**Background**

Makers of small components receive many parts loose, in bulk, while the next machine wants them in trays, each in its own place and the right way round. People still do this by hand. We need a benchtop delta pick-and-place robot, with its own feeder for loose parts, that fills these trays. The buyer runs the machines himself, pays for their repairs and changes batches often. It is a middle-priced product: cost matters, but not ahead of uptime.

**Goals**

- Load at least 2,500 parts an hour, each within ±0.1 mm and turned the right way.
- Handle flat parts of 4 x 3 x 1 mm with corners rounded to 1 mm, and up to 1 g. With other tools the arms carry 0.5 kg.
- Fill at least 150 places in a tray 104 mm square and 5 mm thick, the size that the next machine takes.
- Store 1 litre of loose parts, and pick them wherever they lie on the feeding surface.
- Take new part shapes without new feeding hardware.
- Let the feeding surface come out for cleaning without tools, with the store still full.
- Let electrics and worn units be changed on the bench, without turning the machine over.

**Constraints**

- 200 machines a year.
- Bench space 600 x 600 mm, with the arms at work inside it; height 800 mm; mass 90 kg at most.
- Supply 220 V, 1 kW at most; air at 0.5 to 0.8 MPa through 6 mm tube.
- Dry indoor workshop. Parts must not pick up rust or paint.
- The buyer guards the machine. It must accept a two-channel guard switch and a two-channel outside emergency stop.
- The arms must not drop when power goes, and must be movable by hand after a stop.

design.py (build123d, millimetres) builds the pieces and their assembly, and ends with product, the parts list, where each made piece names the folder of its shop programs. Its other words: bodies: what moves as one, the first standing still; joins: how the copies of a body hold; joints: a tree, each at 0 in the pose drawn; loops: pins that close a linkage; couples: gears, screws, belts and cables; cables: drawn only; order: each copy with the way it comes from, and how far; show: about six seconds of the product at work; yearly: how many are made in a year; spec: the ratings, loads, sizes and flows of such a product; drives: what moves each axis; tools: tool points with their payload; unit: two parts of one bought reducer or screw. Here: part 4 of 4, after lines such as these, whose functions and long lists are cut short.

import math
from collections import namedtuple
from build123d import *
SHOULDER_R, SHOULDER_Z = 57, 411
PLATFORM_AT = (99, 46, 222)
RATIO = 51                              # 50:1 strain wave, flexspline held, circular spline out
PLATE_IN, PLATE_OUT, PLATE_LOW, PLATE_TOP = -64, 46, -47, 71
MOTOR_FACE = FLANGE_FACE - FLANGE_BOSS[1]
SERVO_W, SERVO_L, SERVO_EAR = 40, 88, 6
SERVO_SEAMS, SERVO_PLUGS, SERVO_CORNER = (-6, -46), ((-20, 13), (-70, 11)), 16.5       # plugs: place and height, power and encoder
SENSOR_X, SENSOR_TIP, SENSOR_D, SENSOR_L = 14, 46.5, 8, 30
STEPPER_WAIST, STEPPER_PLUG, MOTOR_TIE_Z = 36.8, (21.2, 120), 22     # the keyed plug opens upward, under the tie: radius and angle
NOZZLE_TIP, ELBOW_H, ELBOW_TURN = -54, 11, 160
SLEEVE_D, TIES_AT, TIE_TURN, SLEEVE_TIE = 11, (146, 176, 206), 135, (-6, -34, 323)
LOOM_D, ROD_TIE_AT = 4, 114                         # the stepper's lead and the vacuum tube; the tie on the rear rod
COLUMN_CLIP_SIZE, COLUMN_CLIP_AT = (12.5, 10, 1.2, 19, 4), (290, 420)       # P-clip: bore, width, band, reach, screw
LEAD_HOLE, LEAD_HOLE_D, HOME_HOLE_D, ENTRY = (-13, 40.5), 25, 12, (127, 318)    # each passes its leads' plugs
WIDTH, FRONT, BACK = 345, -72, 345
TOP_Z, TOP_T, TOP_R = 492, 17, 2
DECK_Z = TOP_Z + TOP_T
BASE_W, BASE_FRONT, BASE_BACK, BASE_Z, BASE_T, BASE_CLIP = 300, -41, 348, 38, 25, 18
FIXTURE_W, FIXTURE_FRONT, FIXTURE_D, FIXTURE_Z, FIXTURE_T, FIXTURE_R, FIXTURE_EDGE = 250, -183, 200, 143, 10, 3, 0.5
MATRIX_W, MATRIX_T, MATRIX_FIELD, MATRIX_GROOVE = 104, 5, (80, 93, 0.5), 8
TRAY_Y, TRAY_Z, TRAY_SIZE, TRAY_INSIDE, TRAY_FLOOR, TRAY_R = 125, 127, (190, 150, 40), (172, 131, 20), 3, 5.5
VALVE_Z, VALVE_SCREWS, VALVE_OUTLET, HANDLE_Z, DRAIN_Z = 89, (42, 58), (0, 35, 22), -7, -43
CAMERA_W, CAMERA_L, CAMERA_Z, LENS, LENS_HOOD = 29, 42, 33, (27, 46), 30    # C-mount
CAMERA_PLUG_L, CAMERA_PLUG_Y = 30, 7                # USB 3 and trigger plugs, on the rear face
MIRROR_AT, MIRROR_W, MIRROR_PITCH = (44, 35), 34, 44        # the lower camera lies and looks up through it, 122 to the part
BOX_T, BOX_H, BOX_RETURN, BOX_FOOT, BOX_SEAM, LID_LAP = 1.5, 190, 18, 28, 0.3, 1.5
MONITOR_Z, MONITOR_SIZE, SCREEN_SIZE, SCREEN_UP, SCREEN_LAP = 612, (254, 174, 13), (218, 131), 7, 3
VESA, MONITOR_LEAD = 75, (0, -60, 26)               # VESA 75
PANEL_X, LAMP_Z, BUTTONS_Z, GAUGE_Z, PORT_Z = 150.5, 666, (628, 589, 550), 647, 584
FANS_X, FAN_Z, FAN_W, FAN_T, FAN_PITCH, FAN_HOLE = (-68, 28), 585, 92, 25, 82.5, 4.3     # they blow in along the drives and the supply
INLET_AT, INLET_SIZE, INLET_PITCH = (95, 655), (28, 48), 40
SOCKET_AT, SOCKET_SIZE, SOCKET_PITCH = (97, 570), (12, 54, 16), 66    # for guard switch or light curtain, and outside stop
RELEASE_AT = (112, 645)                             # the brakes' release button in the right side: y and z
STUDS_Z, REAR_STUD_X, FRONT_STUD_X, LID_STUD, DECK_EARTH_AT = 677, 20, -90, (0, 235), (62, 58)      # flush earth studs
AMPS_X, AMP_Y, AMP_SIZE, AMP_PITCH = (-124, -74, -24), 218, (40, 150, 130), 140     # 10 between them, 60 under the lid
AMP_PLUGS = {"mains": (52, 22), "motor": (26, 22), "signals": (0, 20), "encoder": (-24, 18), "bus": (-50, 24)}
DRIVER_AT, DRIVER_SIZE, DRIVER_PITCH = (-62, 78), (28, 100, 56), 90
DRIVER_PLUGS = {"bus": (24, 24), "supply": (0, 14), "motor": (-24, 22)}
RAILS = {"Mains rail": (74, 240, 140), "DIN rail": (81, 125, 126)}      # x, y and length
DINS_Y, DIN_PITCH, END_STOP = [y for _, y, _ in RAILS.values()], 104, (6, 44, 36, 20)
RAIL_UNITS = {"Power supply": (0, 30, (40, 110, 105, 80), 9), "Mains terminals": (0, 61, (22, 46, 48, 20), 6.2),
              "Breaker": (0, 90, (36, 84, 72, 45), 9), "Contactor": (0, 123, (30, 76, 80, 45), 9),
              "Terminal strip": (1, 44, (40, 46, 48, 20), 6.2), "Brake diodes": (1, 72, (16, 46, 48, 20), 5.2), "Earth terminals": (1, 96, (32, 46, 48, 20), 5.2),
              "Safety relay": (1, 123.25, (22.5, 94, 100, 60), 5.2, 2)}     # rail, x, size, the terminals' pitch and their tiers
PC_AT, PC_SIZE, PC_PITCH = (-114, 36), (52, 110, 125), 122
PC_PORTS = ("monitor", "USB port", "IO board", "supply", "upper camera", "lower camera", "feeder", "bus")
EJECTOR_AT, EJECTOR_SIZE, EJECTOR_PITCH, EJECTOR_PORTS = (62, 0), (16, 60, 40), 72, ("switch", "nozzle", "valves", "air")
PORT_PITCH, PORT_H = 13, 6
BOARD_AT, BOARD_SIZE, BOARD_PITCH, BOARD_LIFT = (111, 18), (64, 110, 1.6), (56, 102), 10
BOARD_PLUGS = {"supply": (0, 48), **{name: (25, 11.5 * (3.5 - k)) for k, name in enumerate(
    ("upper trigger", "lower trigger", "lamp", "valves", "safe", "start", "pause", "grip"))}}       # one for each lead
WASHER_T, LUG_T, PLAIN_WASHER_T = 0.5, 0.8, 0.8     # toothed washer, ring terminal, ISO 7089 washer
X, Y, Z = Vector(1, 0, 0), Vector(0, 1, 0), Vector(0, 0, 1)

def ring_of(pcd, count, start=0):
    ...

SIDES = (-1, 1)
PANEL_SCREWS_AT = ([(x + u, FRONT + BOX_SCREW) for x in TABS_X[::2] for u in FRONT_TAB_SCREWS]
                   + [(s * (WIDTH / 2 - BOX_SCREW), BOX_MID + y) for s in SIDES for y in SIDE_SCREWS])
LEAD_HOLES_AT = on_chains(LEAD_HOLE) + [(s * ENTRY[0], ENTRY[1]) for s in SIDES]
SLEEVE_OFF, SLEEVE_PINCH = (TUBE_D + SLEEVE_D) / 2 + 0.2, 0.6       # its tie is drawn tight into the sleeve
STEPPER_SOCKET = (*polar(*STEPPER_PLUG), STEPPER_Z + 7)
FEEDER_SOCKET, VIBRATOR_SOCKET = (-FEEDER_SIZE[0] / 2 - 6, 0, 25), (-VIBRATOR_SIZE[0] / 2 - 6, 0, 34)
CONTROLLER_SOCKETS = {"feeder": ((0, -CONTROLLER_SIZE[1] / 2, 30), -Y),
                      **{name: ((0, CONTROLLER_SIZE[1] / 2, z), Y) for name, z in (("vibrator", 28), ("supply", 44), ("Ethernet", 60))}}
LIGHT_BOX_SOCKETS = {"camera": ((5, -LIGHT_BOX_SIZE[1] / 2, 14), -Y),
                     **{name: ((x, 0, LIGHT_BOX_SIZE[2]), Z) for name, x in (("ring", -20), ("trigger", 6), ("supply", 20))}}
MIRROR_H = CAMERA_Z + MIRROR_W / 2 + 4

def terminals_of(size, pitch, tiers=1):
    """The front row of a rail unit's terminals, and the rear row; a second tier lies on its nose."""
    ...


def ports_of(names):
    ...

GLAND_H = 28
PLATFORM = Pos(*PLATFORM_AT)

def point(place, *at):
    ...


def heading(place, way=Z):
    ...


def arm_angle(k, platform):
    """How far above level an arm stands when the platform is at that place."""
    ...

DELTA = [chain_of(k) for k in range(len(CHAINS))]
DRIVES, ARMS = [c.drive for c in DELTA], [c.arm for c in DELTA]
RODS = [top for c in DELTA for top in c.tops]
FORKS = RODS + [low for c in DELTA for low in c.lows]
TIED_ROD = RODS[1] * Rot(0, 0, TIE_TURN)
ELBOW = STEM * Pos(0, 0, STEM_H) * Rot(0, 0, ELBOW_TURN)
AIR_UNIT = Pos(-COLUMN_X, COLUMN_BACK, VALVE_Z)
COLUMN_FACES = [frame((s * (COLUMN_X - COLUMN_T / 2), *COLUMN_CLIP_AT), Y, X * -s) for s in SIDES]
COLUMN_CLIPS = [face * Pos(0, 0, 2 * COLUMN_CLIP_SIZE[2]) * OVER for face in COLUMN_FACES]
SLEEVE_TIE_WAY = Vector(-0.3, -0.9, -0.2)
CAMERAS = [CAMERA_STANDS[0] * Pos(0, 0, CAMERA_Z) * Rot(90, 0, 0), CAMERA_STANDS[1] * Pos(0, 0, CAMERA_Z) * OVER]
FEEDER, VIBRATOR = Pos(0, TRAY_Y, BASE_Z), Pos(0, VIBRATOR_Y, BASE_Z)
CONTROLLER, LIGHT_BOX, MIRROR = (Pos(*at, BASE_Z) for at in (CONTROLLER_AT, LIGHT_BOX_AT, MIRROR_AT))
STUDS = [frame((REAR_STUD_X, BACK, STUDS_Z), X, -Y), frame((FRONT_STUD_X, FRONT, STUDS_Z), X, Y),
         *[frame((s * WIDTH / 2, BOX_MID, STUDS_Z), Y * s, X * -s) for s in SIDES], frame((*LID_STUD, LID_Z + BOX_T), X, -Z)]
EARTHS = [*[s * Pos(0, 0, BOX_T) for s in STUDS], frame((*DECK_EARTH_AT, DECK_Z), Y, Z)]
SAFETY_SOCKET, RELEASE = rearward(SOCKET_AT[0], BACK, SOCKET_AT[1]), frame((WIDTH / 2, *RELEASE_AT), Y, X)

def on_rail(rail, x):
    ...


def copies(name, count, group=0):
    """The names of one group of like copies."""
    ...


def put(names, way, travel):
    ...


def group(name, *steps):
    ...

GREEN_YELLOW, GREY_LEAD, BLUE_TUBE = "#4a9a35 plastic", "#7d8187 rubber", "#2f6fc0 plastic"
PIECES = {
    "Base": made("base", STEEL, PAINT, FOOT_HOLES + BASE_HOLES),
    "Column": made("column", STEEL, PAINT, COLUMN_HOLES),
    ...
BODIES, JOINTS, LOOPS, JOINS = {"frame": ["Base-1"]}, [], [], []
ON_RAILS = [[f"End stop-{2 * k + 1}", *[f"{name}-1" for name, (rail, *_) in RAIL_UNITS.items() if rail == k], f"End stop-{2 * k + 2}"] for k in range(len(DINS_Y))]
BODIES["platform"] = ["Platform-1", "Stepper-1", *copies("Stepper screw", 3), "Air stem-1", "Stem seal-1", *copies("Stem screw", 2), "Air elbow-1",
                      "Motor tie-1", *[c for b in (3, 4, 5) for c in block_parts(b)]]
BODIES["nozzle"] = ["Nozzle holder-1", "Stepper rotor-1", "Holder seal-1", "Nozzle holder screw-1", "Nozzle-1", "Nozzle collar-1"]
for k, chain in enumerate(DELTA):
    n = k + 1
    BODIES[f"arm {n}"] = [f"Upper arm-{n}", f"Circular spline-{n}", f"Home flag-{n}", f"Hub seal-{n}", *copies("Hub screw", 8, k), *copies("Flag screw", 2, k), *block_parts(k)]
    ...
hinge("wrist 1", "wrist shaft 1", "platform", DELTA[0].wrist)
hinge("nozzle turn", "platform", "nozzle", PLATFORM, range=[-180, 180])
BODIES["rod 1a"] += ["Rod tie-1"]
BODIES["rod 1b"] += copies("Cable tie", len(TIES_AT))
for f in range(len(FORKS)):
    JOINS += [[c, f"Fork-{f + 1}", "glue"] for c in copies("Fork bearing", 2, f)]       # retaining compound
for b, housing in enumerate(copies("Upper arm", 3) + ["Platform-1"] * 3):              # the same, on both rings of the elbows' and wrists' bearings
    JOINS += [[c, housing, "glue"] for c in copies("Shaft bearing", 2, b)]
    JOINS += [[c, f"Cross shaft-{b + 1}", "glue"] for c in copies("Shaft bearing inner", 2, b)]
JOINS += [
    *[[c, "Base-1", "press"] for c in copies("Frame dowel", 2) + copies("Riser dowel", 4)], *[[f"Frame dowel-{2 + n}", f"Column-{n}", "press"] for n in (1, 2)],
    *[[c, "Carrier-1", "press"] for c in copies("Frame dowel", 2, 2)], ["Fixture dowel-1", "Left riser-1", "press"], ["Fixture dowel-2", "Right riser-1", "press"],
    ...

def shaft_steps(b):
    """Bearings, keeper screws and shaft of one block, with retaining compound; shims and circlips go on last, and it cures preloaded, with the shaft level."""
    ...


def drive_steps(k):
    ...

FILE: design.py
def rod_steps(r):
    """The pins hold the forks parallel; all six rods then cure on one jig, two parallel pins 250 apart, so they match within 0.05."""
    along = heading(RODS[r])
    return [group(f"rod {r + 1}", f"Rod-{r + 1}", put(f"Fork-{r + 1}", -Vector(along), 15), put(f"Fork-{r + 7}", along, 15),
                  put([f"Rod pin-{r + 1}", f"Rod pin-{r + 7}"], heading(RODS[r], X), 12))]


def earth_steps(i):
    return [put(f"Earth stud-{i + 1}", heading(STUDS[i], -Z), 12), *[put(f"Earth {name}-{i + 1}", heading(STUDS[i]), 12) for name in ("washer", "lug", "nut")]]


def hang_rod(r):
    """The bare forks go over the bosses with room to spare; the bearings follow with retaining compound, which cures with the nut tight."""
    aside = heading(DRIVES[r // 2], Z * -SIDES[r % 2])
    steps = [put(f"@rod {r + 1}", aside, 16)]
    for f in (r, r + 6):
        paths = [[heading(FORKS[f], X * (6 * s)), [25 * c for c in aside]] for s in SIDES]
        steps += [{"put": [f"Fork bearing-{2 * f + i + 1}", f"Fork bearing inner-{2 * f + i + 1}"], "path": path} for i, path in enumerate(paths)]
        steps += [put(f"Pivot screw-{f + 1}", heading(FORKS[f], X), 18), {"put": [f"Pivot nut-{f + 1}"], "path": paths[0]}]
    return steps


# Screws and nuts on the drives, the moving links, the feeder and the hopper are set with medium thread locker.
ORDER = [
    *[step for k in range(3) for step in drive_steps(k)],
    group("head", "Carrier-1", *[step for k in range(3) for step in (put(f"@drive {k + 1}", -Z, 130), put(copies("Drive plate screw", 2, k), Z, 25))],
          group("post", "Post-1", put("Post bush-1", -Z, 8)), put("@post", -Z, 120), *[put(copies("Post screw", 2, k), heading(DRIVES[k], -Z), 25) for k in range(3)],
          put(copies("Frame dowel", 2, 2), Z, 20)),
    group("effector", "Platform-1", *[step for b in (3, 4, 5) for step in shaft_steps(b)],
          put(["Stepper-1", "Stepper rotor-1"], Z, 35), put(copies("Stepper screw", 3), -Z, 25),
          group("air stem", "Air stem-1", put("Stem seal-1", -Z, 4)), put("@air stem", Z, 12), put(copies("Stem screw", 2), Z, 25), put("Air elbow-1", Z, 10),
          group("nozzle holder", "Nozzle holder-1", put("Holder seal-1", Z, 18), put(["Nozzle-1", "Nozzle collar-1"], -Z, 10)),
          put("@nozzle holder", -Z, 18), put("Nozzle holder screw-1", -Y, 8)),
    *[step for r in range(6) for step in rod_steps(r)],
    group("delta", "Top plate-1", put(copies("Elbow buffer", 2), -Z, 15), put("@head", -Z, 20), put(copies("Carrier screw", 3), Z, 25), put("@effector", -Z, 20), *[step for r in range(6) for step in hang_rod(r)],
          {"put": [*copies("Cable tie", len(TIES_AT)), "Rod tie-1", "Motor tie-1"], "in_place": "tied"}),
    group("hopper front", "Hopper front-1", put(copies("Gate nut", 4), Y, 6)),
    group("hopper", "Chute-1", put("Chute foot-1", -Z, 10), put("Hopper back-1", Y, 10), put("@hopper front", Z, 25), put("Hopper side-1", -X, 20), put("Hopper side-2", X, 20),
          put("Gate-1", Z, 120), put(copies("Gate screw", 4), -Y, 12)),
    *[group(f"camera {i + 1}", f"Camera bracket-{i + 1}", put(f"Camera-{i + 1}", heading(c, X), 10), put(copies("Camera screw", 4, i), heading(c, -X), 10)) for i, c in enumerate(CAMERAS)],
    group("front", "Front panel-1", put(copies("Clinch nut", 2), -Z, 6), *earth_steps(1), put(["Monitor-1", "Screen-1"], -Y, 15), put(copies("Monitor screw", 4), Y, 10),
          put([*copies("Button", 2), "Stop button-1", "Stop ring-1", "Lamp-1", "USB port-1"], -Y, 45), put(copies("Button nut", 3) + copies("Ring nut", 2), Y, 45),
          put(["Vacuum switch-1", "Switch face-1"], -Y, 40), put("Switch clip-1", Y, 40)),
    group("rear", "Rear panel-1", put(copies("Clinch nut", 2, 1), -Z, 6), put(copies("Rear panel nut", 3), Z, 6), *earth_steps(0),
          put(copies("Fan", 2), -Y, 30), put(copies("Fan screw", 8), Y, 40), put(copies("Fan washer", 8), -Y, 12), put(copies("Fan nut", 8), -Y, 12),
          put("Mains inlet-1", Y, 40), put(copies("Inlet screw", 2), Y, 12), put(copies("Inlet nut", 2), -Y, 40),
          put(["Safety socket-1", "Safety plug-1"], Y, 20), put(copies("Socket screw", 2), Y, 15), put(copies("Socket nut", 2), -Y, 20)),
    group("side 1", "Left panel-1", put(copies("Clinch nut", 2, 2), -Z, 6), *earth_steps(2)),
    group("side 2", "Side panel-1", put(copies("Clinch nut", 2, 3), -Z, 6), *earth_steps(3), put("Release button-1", X, 35), put("Button nut-4", -X, 35)),
    group("lid", "Lid-1", *earth_steps(4)),
    # Columns and risers are doweled and screwed from below once, with the bare base on trestles; all that is ever changed is screwed from above.
    group("stand", "Base-1", put(copies("Frame dowel", 2), Z, 15), put(copies("Column", 2), Z, 15), put(copies("Column screw", 6), -Z, 40),
          put(copies("Riser dowel", 4), Z, 12), put(["Left riser-1", "Right riser-1"], Z, 20), put(copies("Riser screw", 4), -Z, 40), put(copies("Foot", 4), -Z, 15)),
    {"put": ["@stand"]},
    put(copies("Dock bracket", 2), Z, 20), put(copies("Dock screw", 2), Z, 25),
    put(["Feeder-1", "Vibrator-1", "Feeder controller-1", "Light controller-1"], Z, 20), put(copies("Unit screw", 12), Z, 20),
    put("@hopper", Z, 30), put(copies("Chute screw", 2), -X, 15), put("Chute shim-1", Y, 110), put(copies("Chute screw", 2, 1), X, 15),
    put("Camera mirror-1", Z, 20), put(copies("Mirror screw", 2), Z, 15), put("@camera 1", Z, 20), put(copies("Bracket screw", 2), Z, 15),
    put(["Air unit-1", "Valve handle-1", "Drain knob-1"], Y, 20), put(copies("Air unit screw", 2), Y, 20),
    *[put(f"Column {name}-{n}", heading(face), 20) for n, face in enumerate(COLUMN_FACES, 1) for name in ("clip", "clip screw")],
    put(copies("Fixture dowel", 2), Z, 12), put("Fixture plate-1", Z, 20), put(copies("Fixture screw", 4), Z, 20),
    put("Side rail-1", Z, 10), put("Rear rail-1", Z, 10), put(copies("Rail screw", 6), Z, 15),
    {"put": ["Feeder tray-1"], "path": [[0, -20, 0], [0, 0, 60]]}, {"put": ["Tray screw-1"], "path": [[0, -22, 0], [0, 0, 60]]},
    put(copies("Frame dowel", 2, 1), Z, 15), {"put": ["@delta"], "path": [[0, 0, 11], [0, -550, 0]]}, put(copies("Top plate screw", 6), Z, 25),
    put(copies("Lead grommet", len(LEAD_HOLES_AT)), Z, 12), put("Gland-1", Z, 12), {"put": ["Sleeve tie-1"], "in_place": "tied"},
    put([f"{rail}-1" for rail in RAILS], Z, 10), put(copies("DIN rail screw", 4), Z, 12), *[put(c, X, 145) for row in ON_RAILS for c in row],
    put("@camera 2", Z, 60), put(copies("Bracket screw", 2, 1), Z, 15), put(copies("Standoff", 4), Z, 10), put("IO board-1", Z, 15), put(copies("Board screw", 4), Z, 10),
    *[put(c, Z, 12) for c in ("Earth washer-6", "Earth lug-6", "Earth screw-1")],
    put("@front", -Y, 50), put("@side 1", -X, 35), put("@side 2", X, 35), put(copies("Panel screw", len(PANEL_SCREWS_AT)), Z, 15),
    put([*copies("Servo drive", 3), "Stepper driver-1", "Computer-1", "Ejector-1"], Z, 200), put(copies("Drive screw", 8) + copies("Deck screw", 4), Z, 20),
    put("@rear", Y, 50), put(copies("Rear panel screw", 3), -Z, 30), put("@lid", Z, 15), put(copies("Lid screw", 8), Z, 10), put("Matrix tray-1", Z, 10)]

# Supply and drives
#   220 V, 4.5 A: inlet (switch, fuse, filter) - breaker C6 - mains terminals - power supply and the servo drives' control supplies, which stay on at a stop;
#     and through the contactor to the three servo drives' power stages (1.6 A each, 5.8 A peak), on 1 mm2.
#   Earth: inlet, power supply, each drive, each panel, lid and top plate have a lead of their own, each to its own point of the earth terminals.
#   24 V, 10 A: power supply - terminal strip, a fuse to each way - computer (2 A, and the monitor's 0.35 A), light controller (0.3 A), IO board (0.3 A), safety relay and
#     contactor (0.3 A), two fans (0.2 A), the logic of stepper driver and feeder controller (0.2 A), the safety socket (0.5 A) and the release button.
#     No terminal block carries both 220 V and 24 V: they stand on different rails, 70 apart.
#   Switched 24 V, 5 A, through the safety relay's third contact: the power stages of stepper driver (1 A) and feeder controller (3.2 A), and the brakes (3 x 0.26 A).
#   Shoulders 1 to 3: servo drives 1 to 3; a power lead with the brake's two cores (4 x 0.5 + 2 x 0.3 mm2) and an encoder lead with its battery.
#     Each drive works its own brake and reads its own home switch.
#   Nozzle: stepper driver, by the lead in the sleeve. EtherCAT: computer - stepper driver - servo drives.
#   Feeder, backlight and hopper: feeder controller, on the computer's Ethernet. Cameras, monitor, USB port and IO board: the computer's USB and video.
#   IO board, out: the ejector's two valves, lamp, upper camera's trigger, and the light controller's, which fires ring light and lower camera.
#     In: start, pause, vacuum switch and the safety relay's signal contact. No safety function passes through it.
#   Stop: each of the safety relay's two channels runs through the safety socket and then through a break contact of the stop button, joined on the relay's terminals.
#     Socket poles 1 to 4: guard switch or light curtain, two channels; 5 to 8: outside emergency stop, two channels; 9 and 10: 24 V and 0 V.
#     With the plug out the cell cannot start. The plug is delivered with 5 to 8 bridged, each channel by itself, and 1 to 4 open, so a guard must be wired first.
#     The relay drops both STO inputs of each drive, the contactor and the switched 24 V, so all four axes and both feeders lose power and the brakes close.
#     It stays off until start is pressed and let go, and only if the contactor's mirror contact shows that it has opened. That press only resets; a second starts the cycle.
#   Brake release: while it is held, the button puts the unswitched 24 V on all three brakes (0.78 A), so the arms can be moved by hand with the drives dead.
#     Each brake is fed through two diodes, one from its drive's output and one from the button, so nothing is fed back; the brakes' 0 V is never switched.
#   Air, 0.5 to 0.8 MPa: valve and regulator - 6 mm tube - ejector - 4 mm tubes to the vacuum switch and, in the sleeve, to the nozzle.

def cable(d, *stations, finish="black rubber"):
    """Stations are (x, y, z) on the frame or (body, place), with a direction after them where it is fixed."""
    stations = [s if isinstance(s[0], str) else ("frame", s[:3], *s[3:]) for s in stations]
    at = [Vector(*s[1]) for s in stations]
    runs = [(b - a).normalized() for a, b in zip(at, at[1:])]
    ways = [Vector(*s[2]) if len(s) > 2 else runs[max(i - 1, 0)] + runs[min(i, len(runs) - 1)] for i, s in enumerate(stations)]
    return {"d": d, "finish": finish, "through": [[s[0], [round(c, 2) for c in p], [round(c, 3) for c in w.normalized()]] for s, p, w in zip(stations, at, ways)]}


LOW_RUN, MID_RUN, HIGH_RUN = 640, 662, 674       # the heights at which leads cross the box: over the rails, and over drives and computer


def rise(d, at, toward, top):
    """Stations from a terminal that opens upward to a height, and round toward another place."""
    run = Vector(toward[0] - at[0], toward[1] - at[1])
    bend = min(5 * d, run.length / 2, top - at[2])
    knee = [(at[0], at[1], top - bend, Z)] if top - bend > at[2] + 1 else []
    return [(*at, Z), *knee, (*(Vector(at[0], at[1], top) + run.normalized() * bend), run.normalized())]


def drop(d, start, at, top):
    return [(*s[:3], -s[3]) for s in rise(d, at, start, top)[::-1]]


def arch(d, start, end, top):
    up, down = rise(d, start, end, top), drop(d, start, end, top)
    return up + down[(Vector(up[-1][:3]) - Vector(down[0][:3])).length < 1:]


def lead(d, start, end, top, finish="black rubber"):
    return cable(d, *arch(d, start, end, top), finish=finish)


def wall_lead(d, start, bend, end, top, finish="black rubber"):
    """From a part in a panel, by one free point, down into a terminal."""
    return cable(d, start, (*bend, top), *drop(d, bend, end, top), finish=finish)


def terminal(name, row, k):
    rail, x, *shape = RAIL_UNITS[name]
    return point(on_rail(rail, x), *terminals_of(*shape)[row][k])


def amp_plug(k, name, off=0):
    return AMPS_X[k], AMP_Y + AMP_PLUGS[name][0] + off, DECK_Z + AMP_SIZE[2]


def driver_plug(name, off=0):
    return DRIVER_AT[0], DRIVER_AT[1] + DRIVER_PLUGS[name][0] + off, DECK_Z + DRIVER_SIZE[2]


def socket(place, sockets, name):
    """The last station of a lead that ends in a controller."""
    at, way = sockets[name]
    return *point(place, *at), -way


def camera_plug(i, side):
    return *point(CAMERAS[i], 0, side * CAMERA_PLUG_Y, -CAMERA_L / 2 - CAMERA_PLUG_L), heading(CAMERAS[i])


FRONT_ROW, REAR_ROW, UPPER_REAR_ROW = 0, 1, 3
PC = {name: (PC_AT[0], PC_AT[1] + y, DECK_Z + PC_SIZE[2] + PORT_H) for name, y in ports_of(PC_PORTS).items()}
EJECTOR = {name: (EJECTOR_AT[0], EJECTOR_AT[1] + y, DECK_Z + EJECTOR_SIZE[2] + PORT_H) for name, y in ports_of(EJECTOR_PORTS).items()}
BOARD = {name: (BOARD_AT[0] + x, BOARD_AT[1] + y, DECK_Z + BOARD_LIFT + BOARD_SIZE[2] + 7) for name, (x, y) in BOARD_PLUGS.items()}
MAINS, LOW_VOLTS, DIODES, EARTH_POINTS = ([terminal(name, row, k) for row in (FRONT_ROW, REAR_ROW) for k in range(count)]
                                          for name, count in (("Mains terminals", 3), ("Terminal strip", 6), ("Brake diodes", 3), ("Earth terminals", 6)))
RELAY_IN, RELAY_OUT = ([terminal("Safety relay", row, k) for k in range(4)] for row in (FRONT_ROW, REAR_ROW))
START, PAUSE, STOP = ((PANEL_X, FRONT + 30, z, Y) for z in BUTTONS_Z)
LUGS = [(*point(e, 15, 0, WASHER_T + 2), heading(e, X)) for e in EARTHS]
INLET_BACK, SOCKET_BACK = BACK - 36, BACK - SOCKET_SIZE[2]


def motor_leads(k):
    d = DRIVES[k]
    hole_x, hole_z = LEAD_HOLE[0] - SHOULDER_R, -LEAD_HOLE[1]
    return [cable(6, (*point(d, -16, SERVO_W / 2 + 6, MOTOR_FACE + plug), heading(d, Vector(-1, 0.2, 0.2))), point(d, *bow), (*point(d, hole_x + side, PLATE_TOP - 2, hole_z), Z),
                  *arch(6, point(d, hole_x + side, DECK_Z - SHOULDER_Z + 4, hole_z), amp_plug(k, name), HIGH_RUN + side))
            for (plug, _), bow, side, name in zip(SERVO_PLUGS, ((-46, 36, -54), (-50, 36, -84)), (3.4, -3.4), ("motor", "encoder"))]


def home_lead(k):
    return lead(3, point(DRIVES[k], SENSOR_X, SENSOR_TIP + SENSOR_L, 0), amp_plug(k, "signals", -5), MID_RUN)


def socket_lead(d, up, knee, end):
    """From the back of the safety socket, up behind the breaker and forward over the mains rail."""
    z = SOCKET_AT[1] + up
    return cable(d, (SOCKET_AT[0], SOCKET_BACK, z, -Y), *arch(d, (*knee, z + 22), end, LOW_RUN + 10))


SLEEVE_LOOP = [((-13, -74, 324), -Y), ((-35, -97, 321), -X), ((-57, -74, 313), Y - Z / 4), ((-53, -16, 299), Vector(0.35, 0.85, -0.4))]      # 215 free; the farthest place needs 195
GLAND_TOP = DECK_Z + GLAND_H + 3


def in_sleeve(x):
    """From the gland down the post, round the loop and along the tied rod."""
    rod = heading(TIED_ROD)
    return [(x, 0, SHOULDER_Z + PLATE_LOW - 4, -Z), (*(Vector(SLEEVE_TIE) + X * x), SLEEVE_TIE_WAY), *[("rod 1b", Vector(at) + way.cross(Z) * -x, way) for at, way in SLEEVE_LOOP],
            *[("rod 1b", point(TIED_ROD, SLEEVE_OFF, x, z), rod) for z in TIES_AT]]


# Beyond the rod's last tie nothing holds tube or lead until the elbow and the motor's tie: each crosses the wrist in a free loop.
TUBE_LOOP = [("rod 1b", (-54, -11, 19), (0.4, 0.9, 0.1)), ("platform", (-44, 14, 41), (0.3, 0.2, 0.9))]       # 100 free; the farthest place needs 90
LEAD_LOOP = [("rod 1b", (-44, -29, 30), (0.9, 0.1, 0.5)), ("platform", (-15, -5, 51), (0.4, 0.9, 0))]         # 115 free; the farthest place needs 93


def over_the_wrist(loop):
    """The loop's places are taken from the platform's middle."""
    return [(body, point(PLATFORM, *at), way) for body, at, way in loop]


def down_the_column(d, start, i, k):
    """From a terminal through the top plate and the clip of column i, as lead k of its three."""
    (u, v), (bore, w, t, reach, _) = ring_of(6.6, 3)[k], COLUMN_CLIP_SIZE
    x, y, z = point(COLUMN_CLIPS[i], reach, 0, bore / 2 + t)
    entry = (SIDES[i] * ENTRY[0] + u, ENTRY[1] + v)
    return [*arch(d, start, (*entry, DECK_Z + 4), HIGH_RUN), (*entry, TOP_Z - 4, -Z), *[(x + u, y + v, height, -Z) for height in (z + w, z - w, 260)]]


def along_the_base(x):
    """From behind the right column forward, between it and the feeder."""
    return [(x + 6, 314, 110), (x, 275, BASE_Z + 4, -Y), (x, 100, BASE_Z + 4, -Y)]


CABLES = [
    *[c for k in range(3) for c in motor_leads(k)], *[home_lead(k) for k in range(3)],
    cable(SLEEVE_D, (0, 0, GLAND_TOP, -Z), *in_sleeve(0)),
    cable(LOOM_D, *arch(LOOM_D, driver_plug("motor"), (2.2, 0, GLAND_TOP), 600), *in_sleeve(2.2), *over_the_wrist(LEAD_LOOP),
          *[("platform", point(PLATFORM, *STEPPER_SOCKET[:2], z), -Z) for z in (MOTOR_TIE_Z + 2, STEPPER_SOCKET[2])]),
    cable(LOOM_D, *arch(LOOM_D, EJECTOR["nozzle"], (-2.2, 0, GLAND_TOP), 585), *in_sleeve(-2.2), *over_the_wrist(TUBE_LOOP), ("platform", point(ELBOW, 21, 0, ELBOW_H), heading(ELBOW, -X))),
    cable(4, (-PANEL_X, FRONT + 33, GAUGE_Z, Y), (-132, -20, GAUGE_Z, X), *drop(4, (-132, -20), EJECTOR["switch"], GAUGE_Z)),
    # Earth
    *[wall_lead(2.5, LUGS[i], point(EARTHS[i], 32, 0, 18)[:2], EARTH_POINTS[k], STUDS_Z, GREEN_YELLOW) for i, k in enumerate((9, 1, 2, 5))],
    cable(2.5, LUGS[4], (*point(EARTHS[4], 50, 0, 14), X), *drop(2.5, point(EARTHS[4], 60, 0, 0), EARTH_POINTS[3], STUDS_Z), finish=GREEN_YELLOW),
    cable(2.5, LUGS[5], *arch(2.5, point(EARTHS[5], 27, 0, 15), EARTH_POINTS[0], 570), finish=GREEN_YELLOW),
    cable(2.5, (INLET_AT[0] + 8, INLET_BACK, INLET_AT[1] - 12, -Y), *drop(2.5, INLET_AT[:1] + (INLET_BACK,), EARTH_POINTS[11], INLET_AT[1] - 12), finish=GREEN_YELLOW),
    lead(2.5, terminal("Power supply", REAR_ROW, 0), EARTH_POINTS[10], LOW_RUN, GREEN_YELLOW),
    *[lead(2.5, amp_plug(k, "mains", 9), EARTH_POINTS[6 + k], MID_RUN, GREEN_YELLOW) for k in range(3)],
    # Mains
    cable(7, (INLET_AT[0] - 5, INLET_BACK, INLET_AT[1] + 8, -Y), (*terminal("Breaker", REAR_ROW, 1)[:2], INLET_AT[1] - 24, -Z), (*terminal("Breaker", REAR_ROW, 1), -Z)),
    lead(6, terminal("Breaker", FRONT_ROW, 3), MAINS[2], 600), lead(6, MAINS[0], terminal("Power supply", REAR_ROW, 2), 632),
    lead(6, MAINS[1], terminal("Contactor", FRONT_ROW, 0), 622),
    *[lead(6, terminal("Contactor", REAR_ROW, k), amp_plug(k, "mains", -7), HIGH_RUN) for k in range(3)],
    *[lead(4, MAINS[3 + k], amp_plug(k, "mains", 2), MID_RUN) for k in range(3)],
    # 24 V
    lead(5, terminal("Power supply", FRONT_ROW, 0), LOW_VOLTS[6], LOW_RUN),
    *[lead(3, LOW_VOLTS[7 + k], (x + FAN_W / 4, BACK - BOX_T - FAN_T + 4, FAN_Z + FAN_W / 2), MID_RUN) for k, x in enumerate(FANS_X)],
    lead(4, LOW_VOLTS[0], PC["supply"], MID_RUN), lead(5, LOW_VOLTS[1], driver_plug("supply"), 612), lead(4, LOW_VOLTS[4], BOARD["supply"], 575),
    # Stop circuit; the first lead brings the relay its 24 V and takes the switched 24 V back to the terminals
    lead(5, LOW_VOLTS[5], RELAY_IN[0], LOW_RUN), wall_lead(4, START, (PANEL_X, 20), RELAY_IN[2], BUTTONS_Z[0]),
    cable(4, STOP, (PANEL_X + 5, 5, 590), (PANEL_X, 45, BUTTONS_Z[0] - 8), *drop(4, (PANEL_X, 35), RELAY_IN[3], BUTTONS_Z[0] - 8)[1:]),
    lead(4, RELAY_OUT[3], terminal("Contactor", FRONT_ROW, 2), 625), lead(3, RELAY_IN[1], BOARD["safe"], 615),
    *[lead(4, RELAY_OUT[k], amp_plug(k, "signals", 5), MID_RUN + 5) for k in range(3)],
    # The safety socket's two channels, and its 24 V
    socket_lead(5, 8, (101, 298), terminal("Safety relay", UPPER_REAR_ROW, 0)), socket_lead(3, 22, (83, 303), LOW_VOLTS[9]),
    # Brake release: 24 V to the button, from it to the diodes, and from them to each drive's motor plug
    *[wall_lead(3, (*point(RELEASE, off, 0, -30), -X), (102, DINS_Y[1] + 2 * off), end, RELEASE_AT[1]) for off, end in ((3, LOW_VOLTS[11]), (-3, DIODES[1]))],
    *[lead(3, DIODES[3 + k], amp_plug(k, "motor", -8), 655) for k in range(3)],
    # Signals
    *[cable(3, button, (*BOARD[name][:2], button[2] - 30, -Z), (*BOARD[name], -Z)) for button, name in ((START, "start"), (PAUSE, "pause"))],
    wall_lead(3, (PANEL_X, FRONT + 40, LAMP_Z, Y), (PANEL_X - 2, -10), BOARD["lamp"], LAMP_Z),
    cable(3, (-PANEL_X + 10, FRONT + 25, GAUGE_Z - 10, Y), (-126, -32, GAUGE_Z - 10, X), *drop(3, (-126, -32), BOARD["grip"], GAUGE_Z - 10)),
    lead(3, EJECTOR["valves"], BOARD["valves"], 580), lead(3.5, BOARD["upper trigger"], camera_plug(1, -1)[:3], 622),
    cable(4, *arch(4, PC["IO board"], (BOARD_AT[0] - 12, BOARD_AT[1] - 62, 545), MID_RUN), (BOARD_AT[0] - 12, BOARD_AT[1] - 44, BOARD["supply"][2] + 2, Y)),
    cable(6, *arch(6, PC["monitor"], (MONITOR_LEAD[0], FRONT + 38, 585), HIGH_RUN), (MONITOR_LEAD[0], FRONT + 8, MONITOR_Z + MONITOR_LEAD[1], -Y)),
    cable(4, *arch(4, PC["USB port"], (-PANEL_X - 4, -22, PORT_Z + 22), MID_RUN), (-PANEL_X, FRONT + 28, PORT_Z, -Y)),
    lead(5, PC["upper camera"], camera_plug(1, 1)[:3], MID_RUN + 5),
    lead(5, PC["bus"], driver_plug("bus", -6), MID_RUN + 5, GREY_LEAD), lead(5, driver_plug("bus", 6), amp_plug(2, "bus", -6), MID_RUN + 5, GREY_LEAD),
    *[lead(5, amp_plug(k + 1, "bus", 6), amp_plug(k, "bus", -6), MID_RUN + 5, GREY_LEAD) for k in range(2)],
    # Down the left column: air, and the feeder controller's supplies and Ethernet
    cable(6, *down_the_column(6, EJECTOR["air"], 0, 1), (*point(AIR_UNIT, *VALVE_OUTLET[:2], 80), -Z), (*point(AIR_UNIT, *VALVE_OUTLET), -Z), finish=BLUE_TUBE),
    cable(6, *down_the_column(6, LOW_VOLTS[2], 0, 0), (-132, 311, 185), (-121, 311, 135), (-116, 298, 96), socket(CONTROLLER, CONTROLLER_SOCKETS, "supply")),
    cable(5, *down_the_column(5, PC["feeder"], 0, 2), (-132, 304, 190), (-122, 302, 145), (-117, 287, 110), socket(CONTROLLER, CONTROLLER_SOCKETS, "Ethernet")),
    cable(6, (*socket(CONTROLLER, CONTROLLER_SOCKETS, "feeder")[:3], -Y), (-111, 140, 65), (*point(FEEDER, *FEEDER_SOCKET), X)),
    cable(5, (*socket(CONTROLLER, CONTROLLER_SOCKETS, "vibrator")[:3], Y), (-103, 276, 67), (*point(VIBRATOR, *VIBRATOR_SOCKET), X)),
    # Down the right column: the lower camera's lead, and the light controller's supply and trigger
    cable(5, *down_the_column(5, PC["lower camera"], 1, 1), *along_the_base(114), (85, 58, 48), (40, 57.5, 48, -X), (-70, 57.5, 55, -X), (-108, 68, 62), (-126, 52, 72), (-110, 35, 78, X), camera_plug(0, 1)),
    cable(5, *down_the_column(5, LOW_VOLTS[3], 1, 0), *along_the_base(125), (105, 50, 66), (62, 14, 96), socket(LIGHT_BOX, LIGHT_BOX_SOCKETS, "supply")),
    cable(4, *down_the_column(4, BOARD["lower trigger"], 1, 2), *along_the_base(119.5), (98, 52, 72), (66, 24, 102), (42, 0, 96), socket(LIGHT_BOX, LIGHT_BOX_SOCKETS, "trigger")),
    cable(3, (*socket(LIGHT_BOX, LIGHT_BOX_SOCKETS, "ring")[:3], Z), (14, -3, 86), (32, 4, 90), (MIRROR_AT[0] - 6, MIRROR_AT[1] - MIRROR_W / 2, BASE_Z + MIRROR_H - 3.5, Y)),
    # The lower camera's trigger lead hangs out in a loop.
    cable(3.5, (*socket(LIGHT_BOX, LIGHT_BOX_SOCKETS, "camera")[:3], (-0.5, -1, -0.2)), (8, -58, 34), (-12, -76, 14), (-13, -91, 3), (1, -99, 2), (17, -88, 5), (42, -66, 22), (63, -45, 50),
          (54, -26, 76), (10, -18, 98), (-45, 30, 100), (-92, 58, 88), (-116, 51, 70), camera_plug(0, -1)),
]


def move_to(x, y, z, turn, seconds):
    goal = {"nozzle turn": turn}
    for k, chain in enumerate(DELTA):
        goal[f"shoulder {k + 1}"] = round(arm_angle(k, (x, y, z - NOZZLE_TIP)) - chain.angle, 2)
    return {"move": goal, "seconds": seconds}


def travel(start, end, turns, seconds, steps=4):
    """A level, straight move between two places, on which the part is turned."""
    blend = lambda a, b, k: a + (b - a) * (k + 1) / steps
    return [{**move_to(*map(blend, start, end, (k, k)), TRAVEL_Z, blend(*turns, k), seconds / steps), "steady": True} for k in range(steps)]


def dip(at, z, turn):
    return [move_to(*at, z, turn, 0.25), move_to(*at, TRAVEL_Z, turn, 0.25)]


PICK_Z, PLACE_Z, TRAVEL_Z = TRAY_Z + TRAY_SIZE[2] - TRAY_INSIDE[2] + 2, FIXTURE_Z + MATRIX_T + 1, 174
CYCLES = [((-45, 168), (-60, -45), 180), ((66, 125), (-85, -80), -90)]      # pick, place, and the part's turn after the lower camera has seen it
SHOW, here, held = [move_to(*PLATFORM_AT[:2], TRAVEL_Z, 0, 0.2)], PLATFORM_AT[:2], 0
for pick, place, turn in CYCLES:
    SHOW += [*travel(here, pick, (held, 0), 0.6), *dip(pick, PICK_Z, 0), *travel(pick, MIRROR_AT, (0, 0), 0.4), *travel(MIRROR_AT, place, (0, turn), 0.5), *dip(place, PLACE_Z, turn)]
    here, held = place, turn
SHOW += [*travel(here, PLATFORM_AT[:2], (held, 0), 0.8), move_to(*PLATFORM_AT[:2], PLATFORM_AT[2] + NOZZLE_TIP, 0, 0.2)]

product = {
    "name": "Benchtop delta tray-loading robot",
    "yearly": 200,
    "pieces": PIECES,
    "bodies": BODIES,
    "joins": JOINS,
    "joints": JOINTS,
    "loops": LOOPS,
    "couples": [{"follows": f"motor {n}", "drive": f"shoulder {n}", "ratio": RATIO, "between": [f"Wave generator-{n}", f"Circular spline-{n}"], "unit": True} for n in (1, 2, 3)],
    # The torques are the reducer's ratings; the motor could give 11 and 34 N m through it, and its drive is limited to them.
    "drives": [*[{"joint": f"shoulder {n}", "by": [f"Servo motor-{n}", f"Servo rotor-{n}"], "rated": 5.4, "peak": 18, "speed": 350, "brake": True} for n in (1, 2, 3)],
               {"joint": "nozzle turn", "by": ["Stepper-1", "Stepper rotor-1"], "rated": 0.04, "peak": 0.06, "speed": 1800}],
    # The robot carries 0.5 kg; the 2 mm nozzle lifts parts of up to 1 g at full speed, and heavier ones take a cup in the same M5 thread.
    "tools": [{"on": "Nozzle-1", "at": point(PLATFORM, 0, 0, NOZZLE_TIP), "payload_kg": 0.5}],
    "cables": CABLES,
    "order": ORDER,
    "show": SHOW,
    "spec": {"grams": 80000, "size": [None, 530, 701], "volts": 220, "watts": 1000,
             "flows": [{"of": "air", "bar": 0.9, "in": point(PLATFORM, 0, 0, NOZZLE_TIP + 1), "out": point(ELBOW, 19, 0, ELBOW_H), "bore": 1}]},
}
